**Folding airframe for a 16 L spraying drone**

**Who needs it**
- Regional builders of crop-spraying drones. They add their own rotors, battery, pump and nozzles.
- Their crews drive between fields, so the six arms must fold.

**What it must fit**
- Six rotor units, 1.1 kg each. They clamp on the last 90 mm of a 40 mm round seat and stay on when folded. Rotor axis 35 mm beyond the seat's end; 30 inch propellers; thrust up to 159 N; XT90 (2+2) plug.
- Battery: 12S, 50.4 V full, 6 kg, 220 × 160 × 105 mm. It gives 102 A in hover and 360 A for 10 s.
- Pump hose: 12 mm push-fit. Pump bracket: four M4, 45 × 56 mm.
- Front radar: M4 pairs 70, 84 and 70 mm apart, in rows 26 mm apart.

**Targets**
- Payload: 16 L, 16 kg.
- Airframe with empty tank: 11.5 kg at most.
- Propeller tips at least 40 mm apart.
- Folded: within a 1,100 mm circle, propellers aside.
- Arms fold and lock without tools, with at most 80 N by hand. One knock must not release a lock.
- Refilling and battery change without tools, arms open.
- A 3 g landing with a full tank leaves no permanent set.
- Two people can lift it full.
- Electronics sealed to IP65.

**Environment**
- Pesticide, fertiliser, mud, daily washing, rough tracks.

**Volume and cost**
- 1,500 a year.
- Works cost up to €900, flight controller included. Tooling must pay back within two years.

**Our shop**
- We mould, cast and machine metal and plastics.
- We have no carbon laminate, and our large hollow mouldings can't take metal inserts.

**Design reasoning**

**What the brief loads**

Liquid 16 kg, battery 6 kg, rotors 6.6 kg and an airframe of about 10 kg make 39 kg at take-off. Three cases size the frame:
- Full thrust: 159 N at the rotor axis, not at the tube's end.
- A 3 g landing: 3 × 39 × 9.81 / 4 = 287 N on each foot.
- Lifting by hand: 39 × 9.81 / 4 = 96 N on each of four arms.

**1. Arm length comes from the propellers**

On a regular six-arm layout, neighbouring rotor axes are as far apart as each is from the centre. A 762 mm propeller therefore needs more than 762 mm. Tubes that end at 780 mm put the axes at 815 mm and leave 53 mm between tips.

**2. Fold sideways, not down**

With the hinge 368 mm out, a downward fold would hang the rotor axis 540 - (815 - 368) = 93 mm above the floor, with a motor around it, in mud and stubble. So the pins are vertical and all six arms fold clockwise by 113°. The tube ends' outer corners then lie on a circle of about 1,000 mm. Each arm must be past 80° to clear its neighbour, so the crew swings all six part-way before laying them home.

**3. Aluminium tubes**

Carbon would be lighter, but we can't make it. Stock 6061-T6 tube, 40 mm outside, also serves the cost aim.
- Outer tube, 1.2 mm wall: 159 N × 368 mm / 1,378 mm³ = 42 MPa at the knuckle's mouth.
- Inner tube, 1.5 mm wall: 159 N × 673 mm / 1,683 mm³ = 64 MPa at the root clamp.

The alloy yields at about 240 MPa, so both tubes carry full thrust. The cast knuckles' fatigue life is to be tested.

**4. A lock that sets its own force**

A threaded collar would collect grit, and its grip would depend on the hand. I use an over-centre lever on a link with eight disc springs.

The shut joint stands on the hinge pin and on two lands, at the top and bottom of the face. Thrust puts 159 N × 440 mm = 70 N·m on it. Over the 25 mm to a land's edge that is 2.8 kN. The link acts 39 mm from the lands and the pin 25 mm, so the link's share is 25/64, or 1.1 kN. Rotor torque and the seal bring it to about 1.2 kN. A key sets the link to 1.7 kN.

- The lever's cams turn in a greased stainless seat and stop 0.3 mm past dead centre.
- An acetal catch must be pressed before the lever opens, so release takes two actions.
- The lever's forked handle also holds the next arm's folded tube, 105 mm from its end and clear of the rotor clamp.

**5. Two plates in place of a cast hub**

A one-piece casting about 300 mm across needs a large die, which 1,500 a year would repay slowly. Two laser-cut 7075-T6 plates with six extruded clamps between them need little tooling. An arm's 159 N × 695 mm = 110 N·m becomes 1.9 kN in each plate, over the 57 mm between them. The top plate is 2 mm. The bottom one is 4 mm, because it also carries the legs.

A notch in each inner tube runs onto a screw in its clamp, which sets the arm's depth and roll.

**6. Tank between the legs, battery in its top**

A battery 300 mm behind the centre would shift the balance by 6 × 300 / 39 = 46 mm. In a bay on top of the tank it stays near the middle and slides in from the front, under 131 mm of headroom, or about 113 mm below the power leads. The filler stands behind the body, between two arms.

The tank is rotationally moulded HDPE, 3 mm thick. Since the moulding takes no inserts, M4 inserts come in closed bosses that are spin-welded into the wall. Ledges under its sides stand on two aluminium rails. Four screws make the tank a tie between the legs. Two hollow baffles rise from its bottom against slosh.

**7. Splayed legs**

Legs straight down from their sockets, 116 mm from the centre, would run through a tank 350 mm wide. Splayed by 20°, they pass it in a shallow recess in each side and set the skids 590 mm apart. Both are 7075-T6 tube.
- Leg, 20 × 1.5: 287 N × 160 mm / 375 mm³ = 122 MPa at the socket. At the upper rung's peg holes it is 287 × 115 / 375 = 88 MPa, about tripled at their edges.
- Skid, 18 × 1.5: 287 N × 180 mm / 296 mm³ = 175 MPa.

Each cast socket bears metal to metal on the bottom plate, through a window in the plastic shell. Its inner screws see 287 × 170 / (2 × 36) = 0.7 kN each.

**8. Power and sealing**

The battery plug is rated 180 A, and 400 A for 10 s. It sits on a front leg with its mouth in free air. Two 6 AWG leads feed a power board with one socket per arm. The board's terminals are copper and also specified for 400 A for 10 s, since brass ones of 250 A would fall 110 A short of the full 360 A. Each arm then draws 360 / 6 = 60 A. An XT60 plug would be at its peak there, so the arms have XT90 plugs, good for 90 A. Each arm's leads have 180 mm of slack: folding takes 45 mm, and the rest lets the rotor plug be drawn out. A rubber bung grips them at the root. Sponge gaskets, arm seals, grommets and a membrane breather close the body. The controller sits on foam on a deck over the top plate's opening.

**Making**
- Die-cast A380, then milled: knuckles, levers, leg sockets. They need draft and machining stock.
- Laser-cut: plates, tray, hooks, rails. All are flat, so none is bent.
- Sawn and cross-drilled: arm tubes, legs, skids, rungs.
- Extruded, then bored and slit: root clamps.
- Turned: bushes, barrels, spacer posts, tank necks.
- Injection moulded: canopy, shell, camera blank, tees, brackets, clips, guard, catch plates, cap and outlet. Cap and outlet threads are cut afterwards. Each rung tee, tank bracket and clip uses two like halves, which saves moulds.
- Metal injection moulded: cam seats, whose hollow and ears would be slow to mill.
- Moulded rubber: arm seals, cable bungs, feet. Moulded sponge: rim gasket.
- Die-cut: flat gaskets, plug carriers.
- Routed: deck, guide pads.
- Bought: fasteners, springs, O-rings, weld bosses, vents, strainer, connectors, avionics. The power board is etched and soldered.

**Assembly and service**
1. Bond and rivet tubes into knuckles; fit bushes, hinge and lock.
2. Screw clamps, posts and power board to the bottom plate.
3. Offer up the shell and bolt the leg sockets through its windows.
4. Drop in the arm seals, push in the wired arms and pinch the clamps.
5. Fit lug guard, arm plugs and battery lugs, then top plate, deck and avionics.
6. Push the two leg ladders into their sockets; fit retaining and pinch screws, then the battery plug.
7. Lift in the tank with its rails and hooks, and screw the hooks to the brackets.
8. Fit gasket and canopy; set each lock.

Four screws release the canopy. Holes in the top plate let a key reach the screws of arms and leg sockets.

**Check against the brief**

| Target | Verdict |
|---|---|
| 16 L, 16 kg | About 17 L by estimate; to be measured |
| 11.5 kg | About 10.3 kg by estimate; to be weighed. Aluminium probably breaks my own 8.9 kg budget |
| Tips 40 mm apart | Met, 53 mm |
| 1,100 mm circle | Met by the bare frame, about 1,000 mm. The rotor axes fold onto 1,008 mm, so motors more than about 90 mm across miss it. Are the buyer's wider, and would he then take a larger circle? If they are and he wouldn't, the hinges must be laid out anew |
| Rotor, battery, hose, bracket and radar fits | Met: 40 mm tube, 333 mm bare, with XT90 (2+2); tray 238 × 200 mm; 12 mm stem; pump M4 at 45 × 56 mm; radar M4 pairs 70, 84 and 70 mm apart, in rows 26 mm apart |
| 80 N by hand | About 65 N by estimate; to be tested |
| No release by one knock | Two actions needed; to be tested |
| Refill and battery change | Met, with straps that the buyer adds; the tray has slots for them. Cap and plug work by hand, and the 105 mm battery passes about 8 mm below the power leads; ties against their sag aren't in the model yet and must be added |
| 3 g landing | Legs and skids hold by the sums above: 175 MPa in the skids and about 260 at the legs' peg holes, against a yield of about 460. The sockets must be worked out, as their pinch screws alone put 140 MPa on a casting that yields near 160; tank and whole frame to be tested |
| Lift by two | Met by the arms: at nose and tail, four inner tubes each have 297 - 160 = 137 mm bare beside the body for a hand about 85 mm broad, and 96 N on each is less than its thrust of 159 N. The lower rungs are no grips, with only 62 mm bare between their clamps; to be tested |
| 102 A, 360 A for 10 s | Plugs and terminals suffice by their ratings: 102 A of 180 A in hover at the battery plug, 360 A of 400 A there and at the board's terminals, 60 A of 90 A at each arm socket. The 13 mm² battery leads warm by about 40 K in the 10 s. The board's copper isn't in the model yet and must be sized; how warm the board itself runs is to be tested |
| IP65, chemicals, mud, washing, rough tracks | To be tested. Only foam surrounds the plug in each tube's end: does the buyer's rotor unit close it? If not, the end needs a seal |
| €900, payback | Not costed; parts, labour and moulds must be priced before release |

**Weak spots that stay open**
- The skid tees stand 3.8 mm off the floor unloaded and touch it at about 2 g. Either their nylon is shown to stand the blow at 3 g, or the feet must be thicker.
- The legs yield at the edges of their peg holes near 5 g, skids and bottom plate near 8 g, and the tank at an estimated 7 to 8 g.
- The lock has about 0.2 mm for wear before it needs resetting. How many foldings that lasts must be found by test.
- No fuse lies in the rotors' supply; the battery's own protection must serve. If it fails, a short can start a fire, so the buyer must confirm before release that his battery cuts off a short. If it doesn't, a main fuse must be added.

design.py (build123d, millimetres) builds the pieces and their assembly, and ends with product, the parts list, where each made piece names the folder of its shop programs. Its other words: bodies: what moves as one, the first standing still; joins: how the copies of a body hold; joints: a tree, each at 0 in the pose drawn; stops: copies that meet at the end of a range; cables: drawn only; order: each copy with the way it comes from, and how far; show: about six seconds of the product at work; bends: pressed aside as the other moves; limbs: a latch, tab or flap that bends as part of its piece; carries: the load of its use; yearly: how many are made in a year; spec: the ratings, loads, sizes and flows of such a product; tools: tool points with their payload. Part 1 of 3:

FILE: design.py
"""Six-arm folding frame of a 16 L agricultural spray drone."""
import functools
import math

from build123d import *


# ---- Arms -------------------------------------------------------------------------------------
ARMS = 6
ARM_Z = 540                     # tube axes above the floor
TIP_R = 780
JOINT_R = 375                   # the knuckles' faces
TUBE_D, TUBE_WALL = 40, 1.5
OUTER_WALL = 1.2
ROOT_R = 98                     # inner end of the inner tube
NOTCH_W, NOTCH_L = 4.1, 8       # in that end: it runs onto the clamp's locating screw, which sets the arm's depth and roll

# ---- Folding joint: x along the arm from the joint face, the lock on +y -----------------------
FOLD, PART_FOLD = 114, 80       # from PART_FOLD an arm is out of its neighbour's way
STOW = 113                      # each tube lies square in the next arm's fork, 105 mm from its end and clear of the motor seat
PIVOT = (-7, -30)
PIN_D, PIN_LUG_R, PIN_LUG_H = 6, 7, 20
TONGUE_H, TONGUE_WEB, TONGUE_BOSS = 10, 9.7, 12     # half height over the two faced bosses, and as cast; the bosses' diameter
HEEL_R, HEEL_BLUNT = 12.5, 12                   # reach and angle of the heel that ends the fold
SLOT_FLOOR = PIVOT[1] + PIN_LUG_R + 0.3
BUSH_D, BUSH_L, BUSH_FLANGE = 8, 8, (11, 1)
BUSH_SEAT, BUSH_BORE = BUSH_D + 0.04, PIN_D + 0.03
SLOT_Z = (-TONGUE_H - BUSH_FLANGE[1], TONGUE_H + BUSH_FLANGE[1] + 0.7)      # the wave washer presses from 0.5 to 0.9
SLEEVE_D, SLEEVE_L, FLANGE_L = 45, 78, 20       # fixed knuckle
BANDS, BAND_W, BAND_H = (-73, -48), 6, 0.8
COLLAR_D, COLLAR_L = 50, 72                     # moving knuckle
SOCKET_D, SOCKET_L = 40.15, 55                  # bonded seat of a tube
CABLE_BORE = 30
SPIGOT_D, SPIGOT_H, SPIGOT_TAPER, SPIGOT_PLAY = 37, 3, 30, 0.25     # it only guides the faces together
# The shut joint stands on three points: the pin, and a land at the top and the bottom of the face, which is relieved elsewhere.
# The lands lie on the hinge's side of the axis, which gives the link its leverage
LANDS, LAND_R, FACE_RELIEF = (90, 115), 22, 0.3 # from and to, in degrees from the lock; their inner radius
GROOVE_D, GROOVE_W, GROOVE_DEPTH = 41, 2, 0.85  # an O-ring 38 x 1.5, stretched so that it stays when folded
STOCK, DRAFT, BLEND, GATE_X = 0.4, 1.5, 1, -26
RIVET_HOLE = 4.1
INNER_RIVETS = (-62, -34)
OUTER_RIVETS = (32, 58)                         # underneath
BARREL, BARREL_D, BARREL_LUG_R, BARREL_H = (-11, 33), 9, 9.5, 18
BARREL_FIT, BARREL_LEAD = BARREL_D - 0.05, 0.5
POCKET_R, STOP_R = 7.2, 10.5    # room round the barrel; reach of the nib that ends the link's swing
DRAG_GROOVE, DRAG_Z = (6.5, 2), (14.5, 10.5)    # an O-ring 6.5 x 1.5 on each greased barrel holds link and lever where they are put
# The link is a cap screw on disc springs, and all that it pulls on is metal. A key sets it to 1.7 kN, two thirds of the discs' travel,
# which takes about 65 N at the fork's tips. 1.2 kN holds the faces shut at full thrust, which leaves 0.2 mm for wear
LINK_D, LINK_L, LINK_HOLE, LINK_SEAT, LINK_FLAT = 5, 40, 5.2, 2.8, 12.6
DISC, DISC_NEST, DISC_STACK = (12, 5.2, 0.6), 4, 5.04       # two nests of four, 5.5 high when free
LINK_SWING, LEVER_SWING, CATCH_LIFT = 36, 132, 6            # with the link on its stop and the lever shut, the fork faces the folding tube
KEEPER_X, KEEPER_Y, KEEPER_H, KEEPER_SLOT = 6.5, (26.5, 41), 20, 5.5
SADDLE_Y, SADDLE_SLOT, SADDLE_TOP = (KEEPER_Y[0] + 0.5, KEEPER_Y[1]), KEEPER_SLOT + 0.5, 2.3    # the cams' seat
SADDLE_T, SADDLE_H, SADDLE_R, SADDLE_PLAY = 1.3, 13.9, 12.5, 0.03   # its floor, half height, and the radius of its inner flank: 235 MPa under the cams
SADDLE_EAR, EAR_R = (34.2, 1.2), 2                                  # its ears' outer edge, and the thickness of the one under the catch plate
CATCH_T, CATCH_SCREWS = 3, ((30.7, 16.8), (30.7, -16.8))
CATCH_LIP = (2, 4.5)                            # thickness and reach of the lip under the keeper, which takes the latch's moment
LATCH_Y, LATCH_Z, LATCH_L, LATCH_DRAFT = (34.5, 44), (-16.7, -14.3), 27, 0.6    # the safety catch under the lever
BARB_Y, BARB_L, BARB_H = 40, 3, 2.3
CAM_R, CAM_THROW, CAM_PAST = 9.5, 1.5, 0.3      # the cam's centre lies CAM_PAST beyond dead centre
CAM_STOCK, CAM_ARC, CAM_CUTTER = 0.3, (100, 265), 10                # its milled arc
FLANK_X, FLANK_ANGLE, FLANK_R = 11.9, 21, 4.5   # where its flanks run into the handle, their slope, and their blend into the cam
LEVER_PIN = (KEEPER_X + SADDLE_T + CAM_R + CAM_THROW, 36)
CHEEK_H, LEVER_T, CHANNEL_W, CHANNEL_DEPTH = 13.5, 7, 12.8, 3.7
LEVER_PAD = (16.3, 4, 20)                       # place, length, height
SHOULDER, STOP_PIN, STOP_Z, STOP_END = (12.5, 18), (3, 20), 15.7, 19.5      # a pin in the barrel stops the shut lever on its link
FORK_X, FORK_TIP, FORK_H, FORK_MOUTH = 40, 59, 27, 21.5         # from the lever's barrel
BUFFER_X, BUFFER_H, BUFFER_HOLE, BUFFER_SINK = 46, 2.5, 3, 5    # rubber detents that keep the folded tube
LINK_LEAN = math.degrees(math.atan2(LEVER_PIN[1] - BARREL[1], LEVER_PIN[0] - BARREL[0]))
KEEPER_SLOT_Y = BARREL[1] + (STOCK - BARREL[0]) * math.tan(math.radians(LINK_LEAN)) + (KEEPER_SLOT - LINK_D) / 2 - 0.02
STOP_TURN = -LINK_LEAN - math.degrees(math.atan2(LEVER_T / 2, SHOULDER[0]) + math.asin((STOP_PIN[0] / 2 + 0.1) / math.hypot(LEVER_T / 2, SHOULDER[0])))
# The motor plug hangs on a free lead: it is drawn out of the tube, mated in both hands and pushed back. Its foam collar only stops it rattling
XT90, CARRIER_D, CARRIER_T = (30, 22, 11), 39, 12
PLUG_R = TIP_R - 2 - XT90[0]
BUNG_AT, BUNG_D, BUNG_T, LEAD_D, SIGNAL_D = 10, 38, 10, 4.2, 2.5    # cable clamp in the arm's root, beyond the notch
LEAD_Y, LEAD_Z, SIGNAL_Z, LEAD_GRIP = 4.4, 2, 9, 0.88       # its holes, and their share of a lead's diameter
WAVE = (30, 12)                                             # half a wave of slack, and its height to each side

# ---- Centre body: heights from the arm axes ---------------------------------------------------
PLAN = [(54, 154), (125, 113), (137, 78), (171, 32)]    # a quarter of the canopy's outline
PLAN_R = 6
FACET_R = (171, 160, 160)                               # where the arms leave it
CANOPY_WALL, SKIRT_Z, FLAP_Z, FLAP_X = 2.2, 23.5, -9, (50, 66)
ROOF = {    # y: the crest's height, then (x, z) of valley, hood edge, hood foot, shoulder and eaves
    -168: (31, (32, 26), (66, 27), (84, 21), (118, 21), (190, 10)),
    -112: (62, (44, 54), (96, 57), (113, 42), (128, 44), (190, 19)),
    -56: (78, (48, 69), (93, 73), (110, 52), (127, 57), (190, 27)),
    0: (83, (49, 74), (85, 79), (103, 56), (121, 63), (190, 28)),
    56: (80, (46, 73), (79, 79), (97, 55), (114, 62), (190, 24)),
    112: (68, (42, 63), (75, 69), (92, 48), (108, 54), (190, 16)),
    168: (34, (32, 31), (60, 34), (80, 24), (104, 26), (190, 5))}
ROOF_R, EAVES_R = 8, 3
SHELL_WALL, SHELL_INSET, RIM_Z, KNEE_Z, FLOOR_Z, CHIN_Z = 2.2, 4.4, 28, -24, -36, -45
SHELL_CHAMFER = (0, 0, 10, 16, 18)      # further inset of nose, arm facet, two flanks and side facet at the chin's level
CHIN_Y = (-112, -134)
RIM_FOAM = 3.1                          # squeezed to 2.1 by the canopy's skirt
SEAL_R, SEAL_FLANGE, SEAL_BORE, SEAL_MOUTH = 23, 26, 38.6, 41
SEAL_LIP = (25, 1.4)                    # radius and thickness of the lip outside the wall
WINDOW, BLANK, BLANK_Z, BLANK_SCREWS = (36, 16), (66, 30, 2), -27, ((-26, 6), (26, 6))
BLANK_RIBS = (5, 9, 1.6, 18, 0.8)       # count, pitch, width, length, height
BLANK_GASKET, GASKET_R, BLANK_GAP, BLANK_BOSS = (65, 29, 1.5), 3, 1, 6      # two bosses limit the squeeze
SEAL_WASHER = (6, 3.1, 0.8)
CLAMP_R, CLAMP_L, CLAMP_H, CLAMP_W, CLAMP_RING = 120, 44, 27, 38, 48    # root clamp
CLAMP_BORE, CLAMP_THREAD, CLAMP_HOLE = TUBE_D + 0.15, 9.2, 4.3
LOCK_X, LOCK_HEAD = ROOT_R + NOTCH_L - 2 - CLAMP_R, 7.4                 # the locating screw, whose head also pilots the top plate
CLAMP_SCREWS = [(x, y) for x in (-16, 16) for y in (-15, 15)]
PINCH, EAR_Y, EAR_Z, SLIT = ((-11, 26.5), (11, 26.5)), 31, (-9, 8), 2
TOP_T, BOTTOM_T = 2, 4
PLATE_R, PLATE_W, SCALLOP_W, SCALLOP_R = 143, 41, 30.5, (126, 112)   # the scallops' half width, and their floors in bottom and top plate
OPENING_R, LIGHTENING = (44, 78), (97, 17)      # the openings of bottom and top plate; the bottom one's hole at nose and tail
CANOPY_POSTS = [(x, y) for x in (-39, 39) for y in (-137, 137)]
DECK_POSTS, DECK_EAR = [(x, y) for x in (-43, 43) for y in (-50, 50)], 5.5  # beside the controller: the deck's first mode is about 130 Hz
POST_D, POST_THREAD = 6, 10
DECK, DECK_LIFT = (98, 166, 3), 6
DECK_SLOT, DECK_SLOTS = (46, 10), [(0, -46), (0, 46)]
CONTROLLER, PAD_T, MODULE, MODULE_Y = (53, 72, 16), 3, (46, 26, 12), -70
RECEIVER, RECEIVER_Y, ANTENNA, BOOT = (36, 24, 12), 69, (5, 16), (6, 2)     # its two stub antennas; the boot of a captive lead
SIGNAL_PLUG, BUS_PLUG = (9, 5, 11), (10, 5, 11)                             # three poles and four
PLUG_DEPTH, PORT_Z, PORT_PITCH, BUS_D = 7, 5, (21, 11), 3
BOARD_R, BOARD_T, BOARD_LIFT = 52, 2.4, 10
BOARD_POSTS = [(x, y) for x in (-43, 43) for y in (-25, 25)]
ARM_PADS, ARM_PLUG, ARM_NOSE, ARM_HOLE = (42, 5.45), (21, 10.6, 10), 9.5, 5.5   # radius and half pin spacing of each arm's XT90 socket; its body
BATTERY_WAY, BATTERY_PADS, BATTERY_D = -30, (13, 11), 8.5       # terminals of the two 6 AWG leads
TERMINAL, TERMINAL_HOLE, LUG = (16, 4, 9, 4), 9.1, (12, 2, 11, 13)  # head and spigot; the lug's width, thickness, reach and height
GUARD_WALL, GUARD_PLAY, GUARD_KEY = 2.2, 0.15, (6, 15, 3)       # keys the lugs and parts them; from, to and height of its outer walls
GROMMETS, GROMMET_HOLE, GROMMET_BORE = (78, 11), 14, 8
MODULE_PADS, PUMP_PADS = (0, -44), (0, 44)
PORT_X, PORT_D, PORT_LEVEL = (-20, 0, 20), 13, -6               # sealed sockets in the tail: radar, pump, satellite antenna

# ---- Landing gear: a ladder's frame has z up the legs from the skid, and x outward ------------
SKID_X, SKID_Z, SPLAY, LEG_Y = 295, 15, 20, 65
LEG_D, SKID_D, RUNG_D, LEG_BORE = 20, 18, 16, 20.05
GEAR_WALL, RUNG_WALL = 1.5, 1
SKID_L, RUNGS = 504, (144, 337)
FOOT_D, FOOT_L, FOOT_END = 2 * SKID_Z, 56, 8
PAD_Z = ARM_Z - CLAMP_H - BOTTOM_T - SHELL_WALL         # the underside of the shell at the leg sockets
LEG_TOP = (PAD_Z - SKID_Z) / math.cos(math.radians(SPLAY))
LEG_X = SKID_X - LEG_TOP * math.sin(math.radians(SPLAY))
LEG_SEAT, LEG_SLEEVE, LEG_SLEEVE_D = 12, 55, 26
LEG_FLANGE = (-35, 18, 23, 7)           # from, to, half width, thickness below the bottom plate
LEG_SCREWS = [(x, y) for x in (-27, -2) for y in (-16, 16)]
# Each flange rises as a plinth through a window in the shell and bears on the bottom plate with a milled, unpainted face, so that its
# screws clamp only metal. The shell lies on a sponge gasket on the flange's rim, which seals it and holds it up to the plate
PLINTH = [(-31, -20), (1, -20), (10, 0), (1, 20), (-31, 20)]
PLINTH_R, PLINTH_PLAY, PLINTH_LEAD = 4, 0.4, 0.5        # its corners, its room in the window, and its lead-in
SOCKET_GASKET, SOCKET_GAP = (3, 1.5), 1                 # the gasket's width and free thickness; its room between rim and shell
# A screw pinches each socket, whose slit runs out into a relief hole: 2.5 kN grips 22 mm of the leg, at 140 MPa beside the hole.
# A second screw reaches into a hole in the leg's wall, so that the gear can't drop
LEG_PINCH, LEG_LUG_W, LEG_LUG_H = (-13.5, -46), 22, 15
LEG_SLIT, SAW_D, SAW_END, SLIT_HOLE, SLIT_Z = 1.5, 40, (-28.5, -30), 8, -21
KEEP_D, KEEP_H = 9, 16.5                # the second screw's boss, level with the relief hole
TEE_WALL, TEE_GAP, TEE_BOSS, TEE_RUN, TEE_BRANCH, PEG_D, PEG_AT = 2.2, 0.3, 3.7, 44, 24, 4, 14
BRACKET_RUN, BRACKET_SCREWS = 60, ((-18, -17), (18, -17))
REST_Y = LEG_Y - BRACKET_SCREWS[0][1]
WAIST = 20                              # from a leg's axis to the tank's side
# Tank and battery stand on two rails, which hang on hooks from the tank brackets. A screw through each hook and its rail goes into an insert
# in the tank's ledge, so that the tank is fast and ties the ladders together as they spread on landing
REST_T, REST_DEPTH, REST_TOP, REST_KNEE = 8, 9, 23, -31         # a hook's section, and the ends of its spine along the leg from the upper rung
REST_FOOT, REST_R = 7, 6                                        # its foot's depth, and the inner radius of its heel
RAIL_L, RAIL_W, RAIL_T, RAIL_R = 252, 16, 4, 3
RAIL_WAIST = (136, 6)                   # length and width
PLUG_S, PLUG_Y, QS10, PLUG_FLANGE = 440, 35, (36, 18, 46), (1.5, 3, 14)     # its body; the flange's rim, thickness and distance from the back
CLIP_L, CLIP_DEPTH, CLIP_PLAY = 28, 7, 0.15
CLIP_SCREWS = [(y, z) for y in (-17.5, 17.5) for z in (-8, 8)]

# ---- Tank: heights from the floor; each level is (z, half width, front, rear, corner), inside the edge radius
TANK_WALL, TANK_R, TANK_BLEND, WAIST_BLEND, TANK_PARTING = 3, 8, 6, 4, 280
TANK_BODY = [(218, 34, -34, 34, 12), (248, 144, -178, 178, 20), (280, 167, -195, 195, 30), (322, 165.5, -193.5, 193.5, 32), (350, 150, -192.5, 186, 26), (377, 133, -100, 150, 16)]
TANK_TOWER = [(248, 60, 100, 200, 14), (280, 90, 96, 264, 30), (380, 74, 134, 260, 28)]
BAY = [(366, 99, -300, 112, 6), (420, 108, -309, 121, 6)]
LEDGE_Z, LEDGE_X, LEDGE_R = 272, 148, 5     # the ledge under each side wall: height, inner end of its flat, and the radius there
RAIL_X, LEDGE_SEAT = 162, 20            # the rail's middle; width of the seat over each hook, which sinks an insert flush with the ledge
STEP_X, STEP_Y = (93, 120), (-125, 90)      # two steps in the bay's floor carry the tray's edges
BAFFLES, BAFFLE = [(0, -115), (0, 115)], (116, 28, 200, 284)      # length, width, foot, top
RADAR_RECESS = (46, 66, 350, 2)         # half widths at top and bottom, top, depth
LEAD_WAY, BEVEL_NOTCH = (11, 14), (60, 2.5)   # half width and length of the lead's way over the edge above it; half width and depth of the notch below it
RADAR_INSERTS = [(s * x, z) for s in (-1, 1) for x, z in ((35, 340), (42, 314), (35, 288))]
NECK_Y, NECK_D, NECK_Z, NECK_HOLE = 200, 70, 398, 50    # filler, M70 x 3
SUMP_D, SUMP_Z, SUMP_HOLE = 33, 200, 20                 # outlet, M33 x 3
NECK_L, NECK_WALL, NECK_FLANGE, NECK_SKIRT = 21, 5.5, (2, 3), 2     # both necks
NECK_PITCH, RELIEF, NECK_LEAD, CAP_LEAD = 3, 5, 2.1, 0.2
INSERT_D, INSERT_L, INSERT_HEAD = 7, 8, (9, 2)
BOSS_D, BOSS_L, BOSS_FLANGE = 12, 10.5, (18, 1.5)
PUMP_INSERTS = [(x, y) for x in (70, 115) for y in (-28, 28)]
BAY_Z, SHOULDER_Z = BAY[0][0] - TANK_R, TANK_BODY[-1][0] + TANK_R
TRAY_W, TRAY_Y, TRAY_T, TRAY_TAB = 200, (-130, 108), 2, (38, 27, 20)
TRAY_LIFT, TRAY_HOLE, TRAY_SINK = 2, 6.4, 9     # room for the battery's straps; the screws lie flush
TRAY_Z = BAY_Z + INSERT_HEAD[1] + TRAY_LIFT
TRAY_SCREWS = [(x, y) for x in (-62, 62) for y in (-121, 99)]
GUIDE_R, GUIDE_BORE = 4, 8.5
GUIDE, GUIDE_AT, GUIDE_SCREWS = (14, 60, 5), (123, 18), (-20, 20)
CAP_WALL, CAP_H, CAP_RIBS, CAP_STOCK = 2.2, 17, 18, 2
GASKET_T, GASKET_SQUEEZE, GASKET_SEAT = 2, 0.4, 1.2
CAP_GASKET = (NECK_D - 2 * CAP_STOCK + 0.3, NECK_D - 2 * NECK_WALL - 2)
STEM_D, STEM_L, STEM_FIT, STEM_LEAD = 12, 28, 20, 0.8   # stem for a 12 mm push-fit hose fitting
VENT_HOLE = 6

CLEAR = {3: 3.4, 4: 4.5}
BASE = (Align.CENTER, Align.CENTER, Align.MIN)
HANG = (Align.CENTER, Align.CENTER, Align.MAX)


def tan(degrees):
    return math.tan(math.radians(degrees))


def turned(x, y, degrees):
    c, s = math.cos(math.radians(degrees)), math.sin(math.radians(degrees))
    return x * c - y * s, x * s + y * c


def round_arms(points):
    """Points of one arm, repeated on all of them."""
    return [turned(x, y, 360 / ARMS * k) for k in range(ARMS) for x, y in points]


def lathe(points, axis=Axis.Z):
    """A body of revolution: points are (radius, z) about Z, or (x, radius) about X."""
    with BuildPart() as body:
        with BuildSketch(Plane.XZ):
            Polygon(*points, align=None)
        revolve(axis=axis)
    return body.part


def drafted(sketch, height, angle=DRAFT):
    """A sketch raised to both sides of its plane, with draft from there."""
    with BuildPart() as body:
        extrude(sketch, height, taper=angle)
        mirror(about=Plane(sketch.faces()[0]))
    return body.part


def lug(centre, radius, corners, plane=Plane.XY):
    """A round-ended lug: the circle, and the tangents from it to the corners."""
    with BuildSketch(plane) as outline:
        if len(corners) > 1:
            Polygon(*corners, centre, align=None)
        with Locations(centre):
            Circle(radius)
        for x, y in corners:
            reach, way = math.dist((x, y), centre), math.degrees(math.atan2(y - centre[1], x - centre[0]))
            spread = math.degrees(math.acos(radius / reach))
            touch = [Vector(centre) + Vector(turned(radius, 0, way + s * spread)) for s in (1, -1)]
            Polygon(centre, touch[1], (x, y), touch[0], align=None)
    return outline.sketch


# ==== Canopy and lower shell ===================================================================
def plan(inset, z, extra=(0, 0, 0, 0, 0)):
    """The body's outline at height z, each side moved in by inset and its own extra."""
    corners = [(-PLAN[0][0], PLAN[0][1]), *PLAN, (PLAN[-1][0], -PLAN[-1][1])]
    sides = []
    for (x0, y0), (x1, y1), more in zip(corners, corners[1:], extra):
        n = Vector(y0 - y1, x1 - x0).normalized()
        sides.append((n.X, n.Y, n.X * x0 + n.Y * y0 - inset - more))
    quarter = [((c * e - b * f) / (a * e - b * d), (a * f - c * d) / (a * e - b * d)) for (a, b, c), (d, e, f) in zip(sides, sides[1:])]
    half = [(x, -y) for x, y in quarter] + quarter[::-1]
    with BuildSketch(Plane.XY.offset(z)) as outline:
        Polygon(*half, *[(-x, -y) for x, y in half], align=None)
        fillet(outline.vertices(), PLAN_R)
    return outline.sketch


@functools.cache
def canopy_body(wall=0):
    """The canopy as a solid, or with wall the room in it."""
    with BuildPart() as roof:
        for y, (crest, *ridges) in ROOF.items():
            with BuildSketch(Plane.XZ.offset(-y)) as section:
                right = [(x, z - 1.1 * wall) for x, z in ridges]
                Polygon((right[-1][0], -40), *right[::-1], (0, crest - 1.1 * wall), *[(-x, z) for x, z in right], (-right[-1][0], -40), align=None)
                fillet([v for v in section.vertices() if abs(v.X) < right[-1][0] - 1], ROOF_R)
        loft()
    low, high = FLAP_Z - 5 - wall, 100
    with BuildPart() as body:
        loft([plan(wall + (z - SKIRT_Z) * tan(2), z) for z in (low, high)], ruled=True)
        add(roof.part, mode=Mode.INTERSECT)
        if not wall:
            skirt = [face for face in body.faces() if face.bounding_box().min.Z < low + 1]
            edges = [edge for face in skirt for edge in face.edges() if edge.bounding_box().min.Z > SKIRT_Z]
            fillet(edges, EAVES_R)
    return body.part


def below_skirt():
    """All that lies under the canopy's rim, which dips into a flap at the nose."""
    with BuildPart() as below:
        with Locations((0, 0, SKIRT_Z)):
            Box(500, 500, 120, align=HANG)
        with BuildSketch(Plane.XZ.offset(100)):
            Polygon((-FLAP_X[0], FLAP_Z), (FLAP_X[0], FLAP_Z), (FLAP_X[1], SKIRT_Z), (-FLAP_X[1], SKIRT_Z), align=None)
        extrude(amount=200, mode=Mode.SUBTRACT)
    return below.part


def canopy_wells(wall):
    """The four screw wells: with wall 0 their hollows and holes, else their outsides."""
    foot = CLAMP_H + TOP_T
    if wall:
        well = lathe([(0, foot), (3.1 + wall, foot), (3.8 + wall, foot + 40), (0, foot + 40)])
    else:
        well = lathe([(0, foot), (CLEAR[3] / 2, foot), (CLEAR[3] / 2, foot + 2), (3.1, foot + 2), (3.8, foot + 42), (0, foot + 42)])
    return [Pos(x, y) * well for x, y in CANOPY_POSTS]


def canopy_room():
    return canopy_body(CANOPY_WALL) - canopy_wells(1.8)


def make_canopy():
    with BuildPart() as canopy:
        add(canopy_body())
        add(canopy_room(), mode=Mode.SUBTRACT)
        add(canopy_wells(0), mode=Mode.SUBTRACT)
        add(below_skirt(), mode=Mode.SUBTRACT)
    return canopy.part


def shell_inset(z):
    return SHELL_INSET + (RIM_Z - z) * tan(DRAFT)


def leg_places():
    return [(s * (LEG_X + x), side * (LEG_Y + y)) for s in (1, -1) for side in (-1, 1) for x, y in LEG_SCREWS]


LEG_WINDOWS = [Rot(0, 0, turn) * Pos(LEG_X, side * LEG_Y) for turn in (0, 180) for side in (-1, 1)]


def plinth_outline(grow=0):
    """The face with which a leg socket bears on the plate: round its four screws, with a heel outward against the landing's moment."""
    with BuildSketch() as outline:
        Polygon(*PLINTH, align=None)
        fillet(outline.vertices(), PLINTH_R)
        if grow:
            offset(amount=grow)
    return outline.sketch


@functools.cache
def shell_body(wall=0):
    """The lower shell as a solid, or with wall the room in it."""
    knee = KNEE_Z + wall / 3
    with BuildPart() as body:
        loft([plan(shell_inset(RIM_Z) + wall, RIM_Z), plan(shell_inset(knee) + wall, knee), plan(shell_inset(CHIN_Z) + wall, CHIN_Z + wall / 3, SHELL_CHAMFER)], ruled=True)
        with BuildSketch(Plane.YZ):     # the floor steps down to the chin
            Polygon((-200, -60), (200, -60), (200, FLOOR_Z + wall), (CHIN_Y[0] - wall / 5, FLOOR_Z + wall), (CHIN_Y[1] - wall / 5, CHIN_Z + wall), (-200, CHIN_Z + wall), align=None)
        extrude(amount=200, both=True, mode=Mode.SUBTRACT)
        with BuildSketch(Plane.XY.offset(PAD_Z - ARM_Z + wall)):     # seats of the leg sockets
            with Locations([(s * (LEG_X + LEG_FLANGE[0] + 48), y) for s in (-1, 1) for y in (-LEG_Y, LEG_Y)]):
                RectangleRounded(100 + 1.6 * wall, 2 * LEG_FLANGE[2] + 2 + 1.6 * wall, 2 + wall)
        extrude(amount=-16, taper=-15, mode=Mode.SUBTRACT)
    return body.part


def seal_outline(radius, top):
    """A U about an arm's axis, open to the top with draft."""
    with BuildSketch(Plane.YZ) as outline:
        with BuildLine():
            x, z = turned(radius, 0, -2)
            flare = x + (top - z) * tan(2)
            ThreePointArc((-x, z), (0, -radius), (x, z))
            Polyline((x, z), (flare, top), (-flare, top), (-x, z))
        make_face()
    return outline.sketch


NOSE = Plane((0, -PLAN[0][1] + shell_inset(BLANK_Z), BLANK_Z), x_dir=(1, 0, 0), z_dir=(0, -1, -tan(DRAFT)))
TAIL = Plane((0, PLAN[0][1] - shell_inset(PORT_LEVEL), PORT_LEVEL), x_dir=(-1, 0, 0), z_dir=(0, 1, -tan(DRAFT)))
PORTS = [TAIL.location * Pos(x, 0) for x in PORT_X]
GROMMET_PLACES = [turned(GROMMETS[0], s * GROMMETS[1], BATTERY_WAY) for s in (1, -1)]


def camera_window():
    """Window and screw holes in the nose, as one side core draws them."""
    with BuildPart() as cut:
        with BuildSketch(Plane.XZ.offset(-NOSE.origin.Y - 3)):
            with Locations((0, BLANK_Z)):
                RectangleRounded(*WINDOW, 3)
                with Locations(*BLANK_SCREWS):
                    Circle(CLEAR[3] / 2)
        extrude(amount=5)
    return cut.part


def shell_moulding():
    with BuildPart() as shell:
        add(shell_body())
        add(shell_body(SHELL_WALL), mode=Mode.SUBTRACT)
        for k in range(ARMS):
            extrude(Rot(0, 0, 360 / ARMS * k) * Pos(FACET_R[k % 3] - 14, 0) * seal_outline(SEAL_R, RIM_Z + 1), 16, mode=Mode.SUBTRACT)
        with BuildSketch(Plane.XY.offset(FLOOR_Z - 1)):
            with Locations(LEG_WINDOWS):
                add(plinth_outline(PLINTH_PLAY))
            with Locations(GROMMET_PLACES):
                Circle(GROMMET_HOLE / 2)
        extrude(amount=10, mode=Mode.SUBTRACT)
        add(camera_window(), mode=Mode.SUBTRACT)
    return shell.part


def make_lower_shell():
    with BuildPart() as shell:
        add(shell_moulding())
        Hole(VENT_HOLE / 2)     # for the barometer's breather
        with Locations(PORTS):
            Cylinder(PORT_D / 2, 3 * SHELL_WALL, mode=Mode.SUBTRACT)
    return shell.part


# ==== Tank =====================================================================================
LADDER = Pos(SKID_X, 0, SKID_Z) * Rot(0, -SPLAY, 0)
LADDERS = [LADDER, Rot(0, 0, 180) * LADDER]
TANK_LEAN = (TANK_BODY[3][2] - TANK_BODY[2][2]) / (TANK_BODY[3][0] - TANK_BODY[2][0])
RADAR = Plane((0, TANK_BODY[2][2] - TANK_R + RADAR_RECESS[3], TANK_PARTING), x_dir=(1, 0, 0), z_dir=(0, -1, TANK_LEAN))
BEVEL = Plane((0, TANK_BODY[2][2], TANK_PARTING), x_dir=(1, 0, 0), z_dir=(0, TANK_BODY[1][0] - TANK_PARTING, TANK_BODY[2][2] - TANK_BODY[1][2])).offset(TANK_R)


def faceted(levels, radius):
    """A convex body through eight-sided levels, grown by radius, which rounds every edge."""
    with BuildPart() as body:
        rings = [[(w - c, front, z), (w, front + c, z), (w, rear - c, z), (w - c, rear, z), (c - w, rear, z), (-w, rear - c, z), (-w, front + c, z), (c - w, front, z)] for z, w, front, rear, c in levels]
        ConvexPolyhedron([corner for ring in rings for corner in ring])
        offset(amount=radius)
    return body.part


def baffle(wall):
    """A hollow rib that rises from the tank's bottom against slosh."""
    length, width, foot, top = BAFFLE
    with BuildPart() as rib:
        with BuildSketch(Plane.XY.offset(foot + wall * tan(4))):
            SlotOverall(length + 2 * wall, width + 2 * wall)
        extrude(amount=top - foot + wall * (1 - tan(4)), taper=4)
        fillet(rib.edges().group_by(Axis.Z)[-1], 6 + wall)
    return rib.part


def ledge_pocket(wall):
    """A notch in the bilge, open below and outward. Its roof stands on a rail, and its ends keep the tank fore and aft."""
    r, reach = LEDGE_R + wall, 50
    with BuildPart() as pocket:
        with BuildSketch(Plane.XY.offset(LEDGE_Z + wall)):
            with Locations((LEDGE_X + reach / 2, 0)):
                RectangleRounded(reach + 2 * r, RAIL_L + 2 * r, r + RAIL_R)
        extrude(amount=-reach, taper=-3)
        fillet(pocket.edges().group_by(Axis.Z)[-1], r)
    return pocket.part


def ledge_seats(wall):
    """Two shallow notches across a ledge, each with a flat for an insert's boss."""
    width, depth, reach = LEDGE_SEAT + 2 * wall * tan(22.5), INSERT_HEAD[1], 30
    with BuildPart() as seats:
        with BuildSketch(Plane.XY.offset(LEDGE_Z + depth + wall)):
            with Locations([(RAIL_X + reach / 2, y) for y in (-REST_Y, REST_Y)]):
                SlotCenterToCenter(reach, width)
        extrude(amount=-depth - 1, taper=-45)
    return seats.part


@functools.cache
def tank_body(wall=0):
    """The tank as a solid, or with wall the room in it."""
    out, into, ease, lead = TANK_R - wall, TANK_R + wall, wall * tan(22.5), 0.6 + wall / 5
    with BuildPart() as body:
        add(faceted(TANK_BODY, out))
        add(faceted(TANK_TOWER, out))
        fillet(body.edges(Select.NEW), TANK_BLEND + wall)
        add(faceted(BAY, into), mode=Mode.SUBTRACT)
        fillet(body.edges(Select.NEW), TANK_BLEND - wall)
        waist = faceted([(TANK_R, 100, -94, 94, 4), (TANK_R + 30, 130, -124, 124, 4)], into)
        add([ladder * Pos(-WAIST, 0, RUNGS[1]) * Rot(0, 90, 0) * waist for ladder in LADDERS], mode=Mode.SUBTRACT)
        fillet(body.edges(Select.NEW), WAIST_BLEND - wall)
        with PolarLocations(0, 2):
            add(ledge_pocket(wall), mode=Mode.SUBTRACT)
        fillet(body.edges(Select.NEW), WAIST_BLEND - wall)
        with PolarLocations(0, 2):
            add(ledge_seats(wall), mode=Mode.SUBTRACT)
        with BuildSketch(Plane.XY.offset(TRAY_Z - wall)):
            with Locations([(s * sum(STEP_X) / 2, sum(STEP_Y) / 2) for s in (-1, 1)]):
                RectangleRounded(STEP_X[1] - STEP_X[0] - 2 * ease, STEP_Y[1] - STEP_Y[0] - 2 * ease, TANK_R - ease)
        extrude(amount=BAY_Z - TRAY_Z - 1, taper=-45)
        with Locations(BAFFLES):
            add(baffle(wall), mode=Mode.SUBTRACT)
        fillet(body.edges(Select.NEW), TANK_BLEND - wall)
        top, bottom, height, depth = RADAR_RECESS
        with BuildSketch(RADAR.offset(-wall)):
            ledge = height - TANK_PARTING + ease
            right = [(bottom + ease, -24), (top + ease, ledge), (LEAD_WAY[0] + ease, ledge), (LEAD_WAY[0] + ease, ledge + LEAD_WAY[1])]
            Polygon(*right, *[(-x, z) for x, z in right[::-1]], align=None)
        extrude(amount=2 * depth + wall, taper=-55, mode=Mode.SUBTRACT)
        with BuildSketch(BEVEL.offset(-BEVEL_NOTCH[1] - wall)):
            Rectangle(2 * (BEVEL_NOTCH[0] + ease), 120)
        extrude(amount=2 * BEVEL_NOTCH[1] + wall, taper=-55, mode=Mode.SUBTRACT)
        r, foot, end = NECK_D / 2 - wall, TANK_TOWER[-1][0] + TANK_R - wall, NECK_Z - wall
        with Locations((0, NECK_Y)):
            add(lathe([(0, foot - 9), (r + 13 + ease, foot - 9), (r, foot + 4 + ease), (r, end - lead), (r - lead, end), (0, end)]))
        r, foot, end = SUMP_D / 2 - wall, TANK_BODY[0][0] - TANK_R + wall, SUMP_Z + wall
        add(lathe([(0, foot + 9), (r + 13 + ease, foot + 9), (r, foot - 4 - ease), (r, end + lead), (r - lead, end), (0, end)]))
    return body.part


def tee_place(side, s, outward):
    """On the leg at y = side * LEG_Y, s up from the skid: x along the leg, z toward the other leg, y outward or inward."""
    return Plane((0, side * LEG_Y, s), x_dir=(0, 0, -side * outward), z_dir=(0, -side, 0)).location


BRACKETS = [ladder * tee_place(side, RUNGS[1], -1) for ladder in LADDERS for side in (-1, 1)]
TRAY_INSERTS = [Pos(x, y, BAY_Z) for x, y in TRAY_SCREWS]
GUIDE_INSERTS = [Pos(s * GUIDE_AT[0], GUIDE_AT[1] + y, SHOULDER_Z) for s in (-1, 1) for y in GUIDE_SCREWS]
FRONT_INSERTS = [RADAR.location * Pos(x, z - TANK_PARTING) for x, z in RADAR_INSERTS]
(SUMP_LEVEL, SUMP_W), (BILGE_LEVEL, BILGE_W) = TANK_BODY[0][:2], TANK_BODY[1][:2]
BILGE = Plane((SUMP_W, 0, SUMP_LEVEL), x_dir=(BILGE_W - SUMP_W, 0, BILGE_LEVEL - SUMP_LEVEL), z_dir=(BILGE_LEVEL - SUMP_LEVEL, 0, SUMP_W - BILGE_W)).offset(TANK_R)
UNDER_INSERTS = [BILGE.location * Pos(x - SUMP_W, y) for x, y in PUMP_INSERTS]
LEDGE_INSERTS = [Rot(0, 0, turn) * Pos(RAIL_X, y, LEDGE_Z + INSERT_HEAD[1]) * Rot(180, 0, 0) for turn in (0, 180) for y in (-REST_Y, REST_Y)]
INSERTS = TRAY_INSERTS + GUIDE_INSERTS + FRONT_INSERTS + UNDER_INSERTS + LEDGE_INSERTS


def make_tank():
    with BuildPart() as tank:
        add(tank_body())
        add(tank_body(TANK_WALL), mode=Mode.SUBTRACT)
        with Locations(INSERTS):
            Cylinder(BOSS_D / 2, 2 * TANK_WALL + 2, mode=Mode.SUBTRACT)
        with Locations((0, NECK_Y, NECK_Z)):
            Cylinder(NECK_HOLE / 2, 12, mode=Mode.SUBTRACT)
        with Locations((0, 0, SUMP_Z)):
            Cylinder(SUMP_HOLE / 2, 12, mode=Mode.SUBTRACT)
    return tank.part


def neck(d):
    """A threaded neck, spin-welded onto a boss of the tank, which centres it in its skirt."""
    r, (rim, thick) = d / 2, NECK_FLANGE
    return lathe([(r - NECK_WALL, NECK_L), (r - NECK_WALL, 0), (r + 0.1, 0), (r + 0.1, -NECK_SKIRT), (r + rim, -NECK_SKIRT), (r + rim, thick), (r - NECK_LEAD, thick),
                  (r - NECK_LEAD, thick + RELIEF), (r, thick + RELIEF), (r, NECK_L - NECK_LEAD), (r - NECK_LEAD, NECK_L)])


def make_filler_neck():
    return neck(NECK_D)


def make_sump_neck():
    return neck(SUMP_D)


def cap_moulding(d, ribs):
    """A ribbed cap, open downward, with its ceiling at z = 0 and stock for its thread."""
    r, w, core = d / 2, CAP_WALL, d / 2 - CAP_STOCK
    with BuildPart() as cap:
        add(lathe([(0, 0), (core, 0), (core + CAP_H * tan(0.6), -CAP_H), (r + w + 0.3, -CAP_H), (r + w, w - 1), (r + w - 1, w), (0, w)]))
        with Locations((0, 0, -CAP_H)), PolarLocations(r + w, ribs):
            Cone(1.8, 1.5, CAP_H, align=BASE)
    return cap.part


def cap_thread(d):
    """The thread with its lead-in and relief, below the gasket's seat."""
    r, top, end = d / 2, -GASKET_SEAT, -GASKET_SEAT - RELIEF
    return lathe([(0, top), (r + CAP_LEAD, top), (r + CAP_LEAD, end), (r, end), (r, CAP_LEAD - CAP_H), (r + CAP_LEAD, -CAP_H), (0, -CAP_H)])


def fill_cap_moulding():
    with BuildPart() as cap:
        add(cap_moulding(NECK_D, CAP_RIBS))
        Hole(VENT_HOLE / 2)
    return cap.part


def make_fill_cap():
    with BuildPart() as cap:
        add(fill_cap_moulding())
        add(cap_thread(NECK_D), mode=Mode.SUBTRACT)
    return cap.part


def outlet_moulding():
    with BuildPart() as outlet:
        add(cap_moulding(SUMP_D, 8))
        Cone(STEM_D / 2 + 0.45, STEM_D / 2 + 0.15, CAP_WALL + STEM_L, align=BASE)
        for turn in (0, 90):        # gussets against the hose's pull
            with BuildSketch(Plane.XY.offset(CAP_WALL)):
                Rectangle(SUMP_D - 1, 1.6, rotation=turn)
            with BuildSketch(Plane.XY.offset(CAP_WALL + STEM_L - STEM_FIT - 1)):
                Rectangle(STEM_D, 1.2, rotation=turn)
            loft(ruled=True)
        Cone(STEM_D / 2 - 1.8, STEM_D / 2 - 2.1, CAP_WALL + STEM_L, align=BASE, mode=Mode.SUBTRACT)
    return outlet.part


def make_outlet():
    r, tip = STEM_D / 2, CAP_WALL + STEM_L
    with BuildPart() as outlet:
        add(outlet_moulding())
        add([cap_thread(SUMP_D), lathe([(r - STEM_LEAD, tip), (r, tip - STEM_LEAD), (r, tip - STEM_FIT), (r + 1, tip - STEM_FIT), (r + 1, tip)])], mode=Mode.SUBTRACT)
    return outlet.part


def make_cap_gasket():
    return ring(*CAP_GASKET, GASKET_T)


def tray_outline():
    front, rear = TRAY_Y
    root, tip, reach = TRAY_TAB
    with BuildSketch() as tray:
        right = [(tip, front - reach), (root, front), (TRAY_W / 2, front), (TRAY_W / 2, rear - 14), (TRAY_W / 2 - 14, rear)]
        Polygon(*right, *[(-x, y) for x, y in right[::-1]], align=None)
        fillet(tray.vertices(), 5)
        with Locations((0, front - reach / 2 + 1)):
            SlotOverall(32, 6, mode=Mode.SUBTRACT)
        with Locations([(s * x, y) for s in (-1, 1) for x in (75, 88) for y in (-88, -8, 68)]):    # strap slots
            SlotOverall(38, 6, rotation=90, mode=Mode.SUBTRACT)
        for s in (-1, 1):       # herringbone vents
            with Locations((s * 38, -11)), GridLocations(0, 21, 1, 9):
                SlotOverall(56, 10, rotation=s * 35, mode=Mode.SUBTRACT)
        with Locations((0, -21)), GridLocations(0, 21, 1, 10):
            Circle(5, mode=Mode.SUBTRACT)
    return tray.sketch


def make_battery_tray():
    with BuildPart() as tray:
        extrude(tray_outline(), TRAY_T)
        with Locations([(x, y, TRAY_T) for x, y in TRAY_SCREWS]):
            CounterSinkHole(TRAY_HOLE / 2, TRAY_SINK / 2, counter_sink_angle=90)
    return tray.part


def make_guide_pad():
    with BuildPart() as pad:
        with BuildSketch():
            RectangleRounded(*GUIDE[:2], GUIDE_R)
        extrude(amount=GUIDE[2])
        with Locations([(0, y, GUIDE[2]) for y in GUIDE_SCREWS]):
            CounterBoreHole(CLEAR[4] / 2, GUIDE_BORE / 2, GUIDE[2] / 2)
    return pad.part


# ==== Small pieces of the centre body ==========================================================
def ring(outside, bore, height):
    with BuildPart() as body:
        Cylinder(outside / 2, height, align=BASE)
        Hole(bore / 2)
    return body.part


def make_camera_blank():
    with BuildPart() as blank:
        with BuildSketch():
            RectangleRounded(*BLANK[:2], 2.5)
        extrude(amount=BLANK[2], taper=10)
        count, pitch, width, length, height = BLANK_RIBS
        with BuildSketch(Plane.XY.offset(BLANK[2])):
            with GridLocations(pitch, 0, count, 1):
                SlotOverall(length, width, rotation=90)
        extrude(amount=height, taper=10)
        with BuildSketch():     # locating rim
            RectangleRounded(WINDOW[0] - 0.6, WINDOW[1] - 0.6, 2.8)
            RectangleRounded(WINDOW[0] - 3.4, WINDOW[1] - 3.4, 1.4, mode=Mode.SUBTRACT)
        extrude(amount=-BLANK_GAP - 1.8)
        with Locations(*BLANK_SCREWS):
            Cylinder(BLANK_BOSS / 2 - 0.2, BLANK_GAP, align=HANG)
            Hole(CLEAR[3] / 2)
    return blank.part


def make_blank_gasket():
    with BuildPart() as gasket:
        with BuildSketch():
            RectangleRounded(*BLANK_GASKET[:2], GASKET_R)
            RectangleRounded(*WINDOW, GASKET_R, mode=Mode.SUBTRACT)
            with Locations(*BLANK_SCREWS):
                Circle(BLANK_BOSS / 2, mode=Mode.SUBTRACT)
        extrude(amount=BLANK_GASKET[2])
    return gasket.part


def make_rim_gasket():
    """A sponge band over the shell's rim, with a lead-in for the canopy's skirt."""
    with BuildPart() as gasket:
        extrude(plan(SHELL_INSET - RIM_FOAM, RIM_Z), SKIRT_Z + 0.5 - RIM_Z)
        loft([plan(SHELL_INSET - RIM_FOAM, RIM_Z), plan(CANOPY_WALL + 0.6, RIM_Z + RIM_FOAM)], ruled=True)
        extrude(plan(SHELL_INSET, RIM_Z), -10, mode=Mode.SUBTRACT)
        extrude(plan(SHELL_INSET + 2, RIM_Z), 10, mode=Mode.SUBTRACT)
    return gasket.part


SEAL_SEAT = shell_inset(KNEE_Z) + SHELL_WALL + 0.05     # from the canopy's outline to the seal's flange
SEAL_GROOVE = SEAL_SEAT - SHELL_INSET


def make_arm_seal():
    """The shell's wall stands in the groove between its flange and its lip."""
    (lip_r, lip_t), nose = SEAL_LIP, 8
    with BuildPart() as seal:
        extrude(seal_outline(SEAL_FLANGE, RIM_Z), 2.5, dir=(-1, 0, 0))
        split(bisect_by=Plane.XY.offset(-SEAL_R - 0.5))
        extrude(seal_outline(SEAL_R + 0.3, RIM_Z), SEAL_GROOVE, dir=(1, 0, 0))
        extrude(Pos(SEAL_GROOVE, 0) * seal_outline(lip_r, SKIRT_Z), lip_t, dir=(1, 0, 0))
        add(lathe([(0, 0), (0, 22.6), (nose - 1, 22.4), (nose, 21.4), (nose, 0)], Axis.X))
        add(lathe([(-3, 0), (-3, SEAL_BORE / 2), (nose - 3, SEAL_BORE / 2), (nose, SEAL_MOUTH / 2), (nose, 0)], Axis.X), mode=Mode.SUBTRACT)
    return seal.part


def clamp_section(bore):
    """The root clamp's extrusion: a ring between two flat lands, with a pinch ear."""
    with BuildSketch() as section:
        Rectangle(CLAMP_W, 2 * CLAMP_H)
        with Locations((0, -CLAMP_H)):
            Trapezoid(21, 7, 70, align=(Align.CENTER, Align.MIN), mode=Mode.SUBTRACT)
        Circle(CLAMP_RING / 2)
        with Locations((0, EAR_Z[0])):
            Rectangle(EAR_Y, EAR_Z[1] - EAR_Z[0], align=Align.MIN)
        fillet(section.vertices(), 0.8)
        Circle(bore / 2, mode=Mode.SUBTRACT)
    return section.sketch


def tapped(d, pitch, depth):
    """A blind tapped hole down from z = 0: thread to depth, then the drill's run-on and point."""
    core, end = (d - pitch) / 2, depth + 1.6 * pitch
    return lathe([(0, 0), (d / 2, 0), (d / 2, -depth), (core, -depth), (core, -end), (0, -end - core * tan(20))])


def make_root_clamp():
    with BuildPart() as clamp:
        extrude(Plane.YZ * clamp_section(CLAMP_BORE), CLAMP_L / 2, both=True)
        with Locations((0, TUBE_D / 2 + 5, 0)):
            Box(CLAMP_L, 14, SLIT, mode=Mode.SUBTRACT)
        add([Rot(flip, 0, 0) * Pos(x, y, CLAMP_H) * tapped(4, 0.7, CLAMP_THREAD) for x, y in CLAMP_SCREWS for flip in (0, 180)], mode=Mode.SUBTRACT)
        with Locations((LOCK_X, 0)):
            Cylinder(2, CLAMP_H, align=BASE, mode=Mode.SUBTRACT)
        with Locations(*PINCH):
            Cylinder(CLEAR[4] / 2, EAR_Z[1], align=BASE, mode=Mode.SUBTRACT)
            Cylinder(2, -EAR_Z[0], align=HANG, mode=Mode.SUBTRACT)
    return clamp.part


CLAMP_PLACES = round_arms([(CLAMP_R + x, y) for x, y in CLAMP_SCREWS])
LOCK_PLACES = round_arms([(CLAMP_R + LOCK_X, 0)])
KEY_PLACES = round_arms([(CLAMP_R + x, y) for x, y in PINCH])      # the top plate lets a key through to pinch and socket screws
POSTS = CANOPY_POSTS + DECK_POSTS

def plate_outline(top):
    """The bottom plate, scalloped at nose and tail, or the top one, scalloped between all arms."""
    with BuildSketch() as plate:
        Polygon(*round_arms([(PLATE_R, -PLATE_W), (PLATE_R, PLATE_W)]), align=None)
        with PolarLocations(SCALLOP_R[top], ARMS if top else 2, 90):
            Rectangle(40, 2 * SCALLOP_W, align=(Align.MIN, Align.CENTER), mode=Mode.SUBTRACT)
        RegularPolygon(OPENING_R[top], 12, major_radius=False, rotation=15, mode=Mode.SUBTRACT)
        fillet(plate.vertices(), 4)
        for x, y in DECK_POSTS if top else ():      # ears that reach in to the deck's posts
            SlotCenterPoint((1.2 * x, 1.2 * y), (x, y), 2 * DECK_EAR)
        if not top:
            with Locations((0, LIGHTENING[0]), (0, -LIGHTENING[0])):
                Circle(LIGHTENING[1], mode=Mode.SUBTRACT)
        with Locations(LOCK_PLACES if top else GROMMET_PLACES):
            Circle(LOCK_HEAD / 2 if top else GROMMET_HOLE / 2 + 2, mode=Mode.SUBTRACT)
        with Locations(CLAMP_PLACES):
            Circle(CLAMP_HOLE / 2, mode=Mode.SUBTRACT)
        with Locations(leg_places() + (KEY_PLACES if top else [])):
            Circle(CLEAR[4] / 2, mode=Mode.SUBTRACT)
        with Locations(POSTS + ([] if top else BOARD_POSTS)):
            Circle(CLEAR[3] / 2, mode=Mode.SUBTRACT)
    return plate.sketch


def make_top_plate():
    with BuildPart() as plate:
        extrude(plate_outline(True), TOP_T)
    return plate.part


def make_bottom_plate():
    with BuildPart() as plate:
        extrude(plate_outline(False), BOTTOM_T)
    return plate.part


def make_spacer_post():
    with BuildPart() as post:
        Cylinder(POST_D / 2, 2 * CLAMP_H)
        chamfer(post.edges().filter_by(GeomType.CIRCLE), 0.3)
        add([Rot(flip, 0, 0) * Pos(0, 0, CLAMP_H) * tapped(3, 0.5, POST_THREAD) for flip in (0, 180)], mode=Mode.SUBTRACT)
    return post.part


def deck_outline():
    with BuildSketch() as deck:
        Rectangle(*DECK[:2])
        chamfer(deck.vertices(), 23)
        fillet(deck.vertices(), 4)
        with Locations(DECK_POSTS):
            Circle(CLEAR[3] / 2, mode=Mode.SUBTRACT)
        with Locations(DECK_SLOTS):     # for the leads
            SlotOverall(*DECK_SLOT, mode=Mode.SUBTRACT)
    return deck.sketch


def make_deck():
    with BuildPart() as deck:
        extrude(deck_outline(), DECK[2])
    return deck.part


TERMINAL_PLACES = [turned(BATTERY_PADS[0], s * BATTERY_PADS[1], BATTERY_WAY) for s in (1, -1)]


def make_power_board():
    with BuildPart() as board:
        with BuildSketch():
            RegularPolygon(BOARD_R, ARMS, major_radius=False, rotation=30)
            with Locations(BOARD_POSTS):
                Circle(1.6, mode=Mode.SUBTRACT)
            with Locations(TERMINAL_PLACES):
                Circle(TERMINAL_HOLE / 2, mode=Mode.SUBTRACT)
            with Locations(round_arms([(ARM_PADS[0], s * ARM_PADS[1]) for s in (1, -1)])):
                Circle(ARM_HOLE / 2, mode=Mode.SUBTRACT)
        extrude(amount=BOARD_T)
    return board.part


def guard_bores():
    """The room of the two terminals' heads."""
    return [Pos(0, s * BATTERY_PADS[1]) * Cylinder(TERMINAL[0] / 2 + GUARD_PLAY, TERMINAL[1] + GUARD_PLAY, align=BASE) for s in (1, -1)]


def make_lug_guard():
    """It sits on both terminals, under the lugs: each lug lies between two walls, and the inner ones stand as high as it does."""
    pitch, half, floor, (start, end, high) = BATTERY_PADS[1], LUG[0] / 2 + GUARD_PLAY, TERMINAL[1] - GUARD_PLAY, GUARD_KEY
    r = TERMINAL[0] / 2 + GUARD_PLAY + GUARD_WALL
    with BuildPart() as guard:
        with BuildSketch() as plate:
            SlotCenterToCenter(2 * pitch, 2 * r, rotation=90)
            Rectangle(end + 1, 2 * (pitch + half + GUARD_WALL + 0.5), align=(Align.MIN, Align.CENTER))
            fillet(plate.vertices().group_by(Axis.X)[-1], 1)
        extrude(amount=floor, taper=1)
        for y, first, height in ((pitch - half - GUARD_WALL / 2, 1 - r, LUG[3]), (pitch + half + GUARD_WALL / 2, start, high)):
            with BuildSketch(Plane.XY.offset(floor)):
                with Locations([((first + end) / 2, s * y) for s in (1, -1)]):
                    RectangleRounded(end - first, GUARD_WALL, 0.6)
            extrude(amount=height, taper=1)
        add(guard_bores(), mode=Mode.SUBTRACT)
    return guard.part


# ==== Arms =====================================================================================
def tube(outside, wall, length, holes):
    """A tube along x from 0; holes are (x, diameter, directions about the tube from +z)."""
    with BuildPart() as body:
        with BuildSketch(Plane.YZ):
            Circle(outside / 2)
            Circle(outside / 2 - wall, mode=Mode.SUBTRACT)
        extrude(amount=length)
        for x, d, ways in holes:
            with Locations([Pos(x, 0, 0) * Rot(way, 0, 0) for way in ways]):
                Cylinder(d / 2, outside, align=BASE, mode=Mode.SUBTRACT)
    return body.part


OUTER_R = JOINT_R + COLLAR_L - SOCKET_L
TUBES = {
    "inner": (TUBE_D, TUBE_WALL, JOINT_R - SLEEVE_L + SOCKET_L - ROOT_R, [(JOINT_R + x - ROOT_R, RIVET_HOLE, (90, -90)) for x in INNER_RIVETS]),
    "outer": (TUBE_D, OUTER_WALL, TIP_R - OUTER_R, [(JOINT_R + x - OUTER_R, RIVET_HOLE, (180,)) for x in OUTER_RIVETS]),
    "leg": (LEG_D, GEAR_WALL, LEG_TOP - LEG_SEAT - SKID_D / 2, [(s, PEG_D + 0.1, (0, 180)) for s in (PEG_AT, *[r - SKID_D / 2 for r in RUNGS])]
            + [(LEG_TOP + SLIT_Z - SKID_D / 2, CLEAR[4], (90,))]),
    "skid": (SKID_D, GEAR_WALL, SKID_L, [(SKID_L / 2 + y, PEG_D + 0.1, (0, 180)) for y in (-LEG_Y, LEG_Y)]),
    "rung": (RUNG_D, RUNG_WALL, 2 * LEG_Y - LEG_D, [(s, PEG_D + 0.1, (0, 180)) for s in (PEG_AT, 2 * LEG_Y - LEG_D - PEG_AT)])}


def make_inner_tube():
    with BuildPart() as inner:
        add(tube(*TUBES["inner"]))
        with BuildSketch():
            SlotOverall(2 * NOTCH_L, NOTCH_W)
        extrude(amount=TUBE_D, mode=Mode.SUBTRACT)
    return inner.part


def make_outer_tube():
    return tube(*TUBES["outer"])


def cored_hole(at, d, half):
    """The two tapered core pins of a hole along z."""
    return Pos(*at) * lathe([(0, -half), (d / 2, -half), (d / 2 - half * tan(DRAFT), 0), (d / 2, half), (0, half)])


def savers(at, length, width, top, floor):
    """Pockets above and below that keep the root of a lug thin."""
    with BuildPart() as pockets:
        with BuildSketch(Plane.XY.offset(floor)):
            with Locations(at):
                RectangleRounded(length, width, 1.2)
        extrude(amount=top - floor + 1, taper=-3)
        fillet(pockets.edges().group_by(Axis.Z)[0], BLEND)
        mirror(about=Plane.XY)
    return pockets.part


def socket_cut(mouth, way):
    """The bored seat of a tube, with its lead-in."""
    r = SOCKET_D / 2
    return lathe([(mouth, 0), (mouth, r + 0.6), (mouth + way * 0.6, r), (mouth + way * SOCKET_L, r), (mouth + way * SOCKET_L, 0)], Axis.X)


def cast_slot():
    """The tongue's slot as the face core leaves it."""
    with BuildPart() as slot:
        with BuildSketch(Plane.YZ.offset(1)):
            with Locations((SLOT_FLOOR - STOCK - 10, sum(SLOT_Z) / 2)):
                Rectangle(20, SLOT_Z[1] - SLOT_Z[0] - 2 * STOCK)
        extrude(amount=-FLANGE_L - 4, taper=DRAFT)
    return slot.part


NIB = turned(STOP_R, 0, LINK_LEAN + LINK_SWING + math.degrees(math.asin(LINK_D / 2 / STOP_R)))


def barrel_lug():
    """The lug of the link's barrel, with the nib on which the open link stops."""
    with BuildSketch() as outline:
        add(lug(BARREL, BARREL_LUG_R, [(-2, 14), (-19, 14)]))
        with Locations(BARREL):
            Polygon((0, 0), (NIB[0], 0), (NIB[0], NIB[1] + 2.5), turned(BARREL_LUG_R - 0.2, 0, 105), align=None)
    return outline.sketch


def link_pocket():
    """Room for the link between the barrel's two bearings."""
    with BuildPart() as pocket:
        with BuildSketch():
            with Locations(BARREL):
                Circle(POCKET_R)
                Polygon((0, -POCKET_R), (1 - BARREL[0], -POCKET_R - 0.5), (1 - BARREL[0], NIB[1] + 1), NIB, turned(POCKET_R, 0, 103), align=None)
        extrude(amount=5, both=True)
        with BuildSketch(Plane.XZ):
            Polygon((-20, -2.7), (1, -3.4), (1, 3.4), (-20, 2.7), align=None)
        extrude(amount=-60, mode=Mode.INTERSECT)
    return pocket.part


@functools.cache
def fixed_casting():
    r, flange, spigot = SLEEVE_D / 2, COLLAR_D / 2, SPIGOT_D / 2 + STOCK
    bands = [p for x in BANDS for p in ((x - BAND_W / 2 - 1, r), (x - BAND_W / 2, r + BAND_H), (x + BAND_W / 2, r + BAND_H), (x + BAND_W / 2 + 1, r))]
    with BuildPart() as body:
        add(lathe([(-SLEEVE_L, 0), (-SLEEVE_L, r - 0.4), (-SLEEVE_L + 0.4, r), *bands, (-FLANGE_L - 2.5, r), (-FLANGE_L, flange), (STOCK, flange),
                   (STOCK, spigot - STOCK * tan(SPIGOT_TAPER)), (SPIGOT_H, spigot - SPIGOT_H * tan(SPIGOT_TAPER)), (SPIGOT_H, 0)], Axis.X))
        add(drafted(lug(PIVOT, PIN_LUG_R, [(-0.5, -12), (-18, -12)]), PIN_LUG_H))
        fillet([edge for edge in body.edges(Select.NEW) if abs(edge.center().Z) > 13], BLEND)
        with Locations((GATE_X, -r, 0)):    # gate pad
            Box(7, 1.2, 3)
        add(drafted(barrel_lug(), BARREL_H))
        fillet([edge for edge in body.edges(Select.NEW) if abs(edge.center().Z) > 13], BLEND)
        add(lathe([(-SLEEVE_L, 0), (-SLEEVE_L, 19.8), (-5, 18.8), (-4.2, 18.6), (-3.6, 18), (-2, CABLE_BORE / 2), (SPIGOT_H, CABLE_BORE / 2 + 0.3), (SPIGOT_H, 0)], Axis.X), mode=Mode.SUBTRACT)
        add([cast_slot(), link_pocket(), cored_hole(PIVOT, PIN_D - 0.6, PIN_LUG_H), cored_hole(BARREL, BARREL_D - 0.6, BARREL_H)], mode=Mode.SUBTRACT)
        add([savers((-9.5, 23.5), 8, 3.4, BARREL_H, 7), savers((-9.5, -20.5), 8, 3, PIN_LUG_H, 14.5)], mode=Mode.SUBTRACT)
    return body.part


def make_fixed_knuckle():
    inner, outer, spigot = GROOVE_D / 2 - GROOVE_W / 2, GROOVE_D / 2 + GROOVE_W / 2, SPIGOT_D / 2
    with BuildPart() as knuckle:
        add(fixed_casting())
        add(socket_cut(-SLEEVE_L, 1), mode=Mode.SUBTRACT)
        add(lathe([(0, spigot), (0, inner), (-GROOVE_DEPTH, inner), (-GROOVE_DEPTH, outer), (0, outer), (0, 28), (4, 28), (4, spigot - 4 * tan(SPIGOT_TAPER))], Axis.X), mode=Mode.SUBTRACT)
        with Locations((-10, SLOT_FLOOR - 10, sum(SLOT_Z) / 2)):
            Box(40, 20, SLOT_Z[1] - SLOT_Z[0], mode=Mode.SUBTRACT)
        with Locations(PIVOT):
            Hole(PIN_D / 2)
        with Locations((*BARREL, BARREL_H)):
            CounterSinkHole(BARREL_D / 2, BARREL_D / 2 + BARREL_LEAD, counter_sink_angle=90)
        with Locations([(x, 0, 0) for x in INNER_RIVETS]):
            Cylinder(RIVET_HOLE / 2, COLLAR_D, rotation=(90, 0, 0), mode=Mode.SUBTRACT)
    return knuckle.part


SEAT_R = SPIGOT_D / 2 + SPIGOT_PLAY
TONGUE_Y = PIVOT[1] + PIN_LUG_R
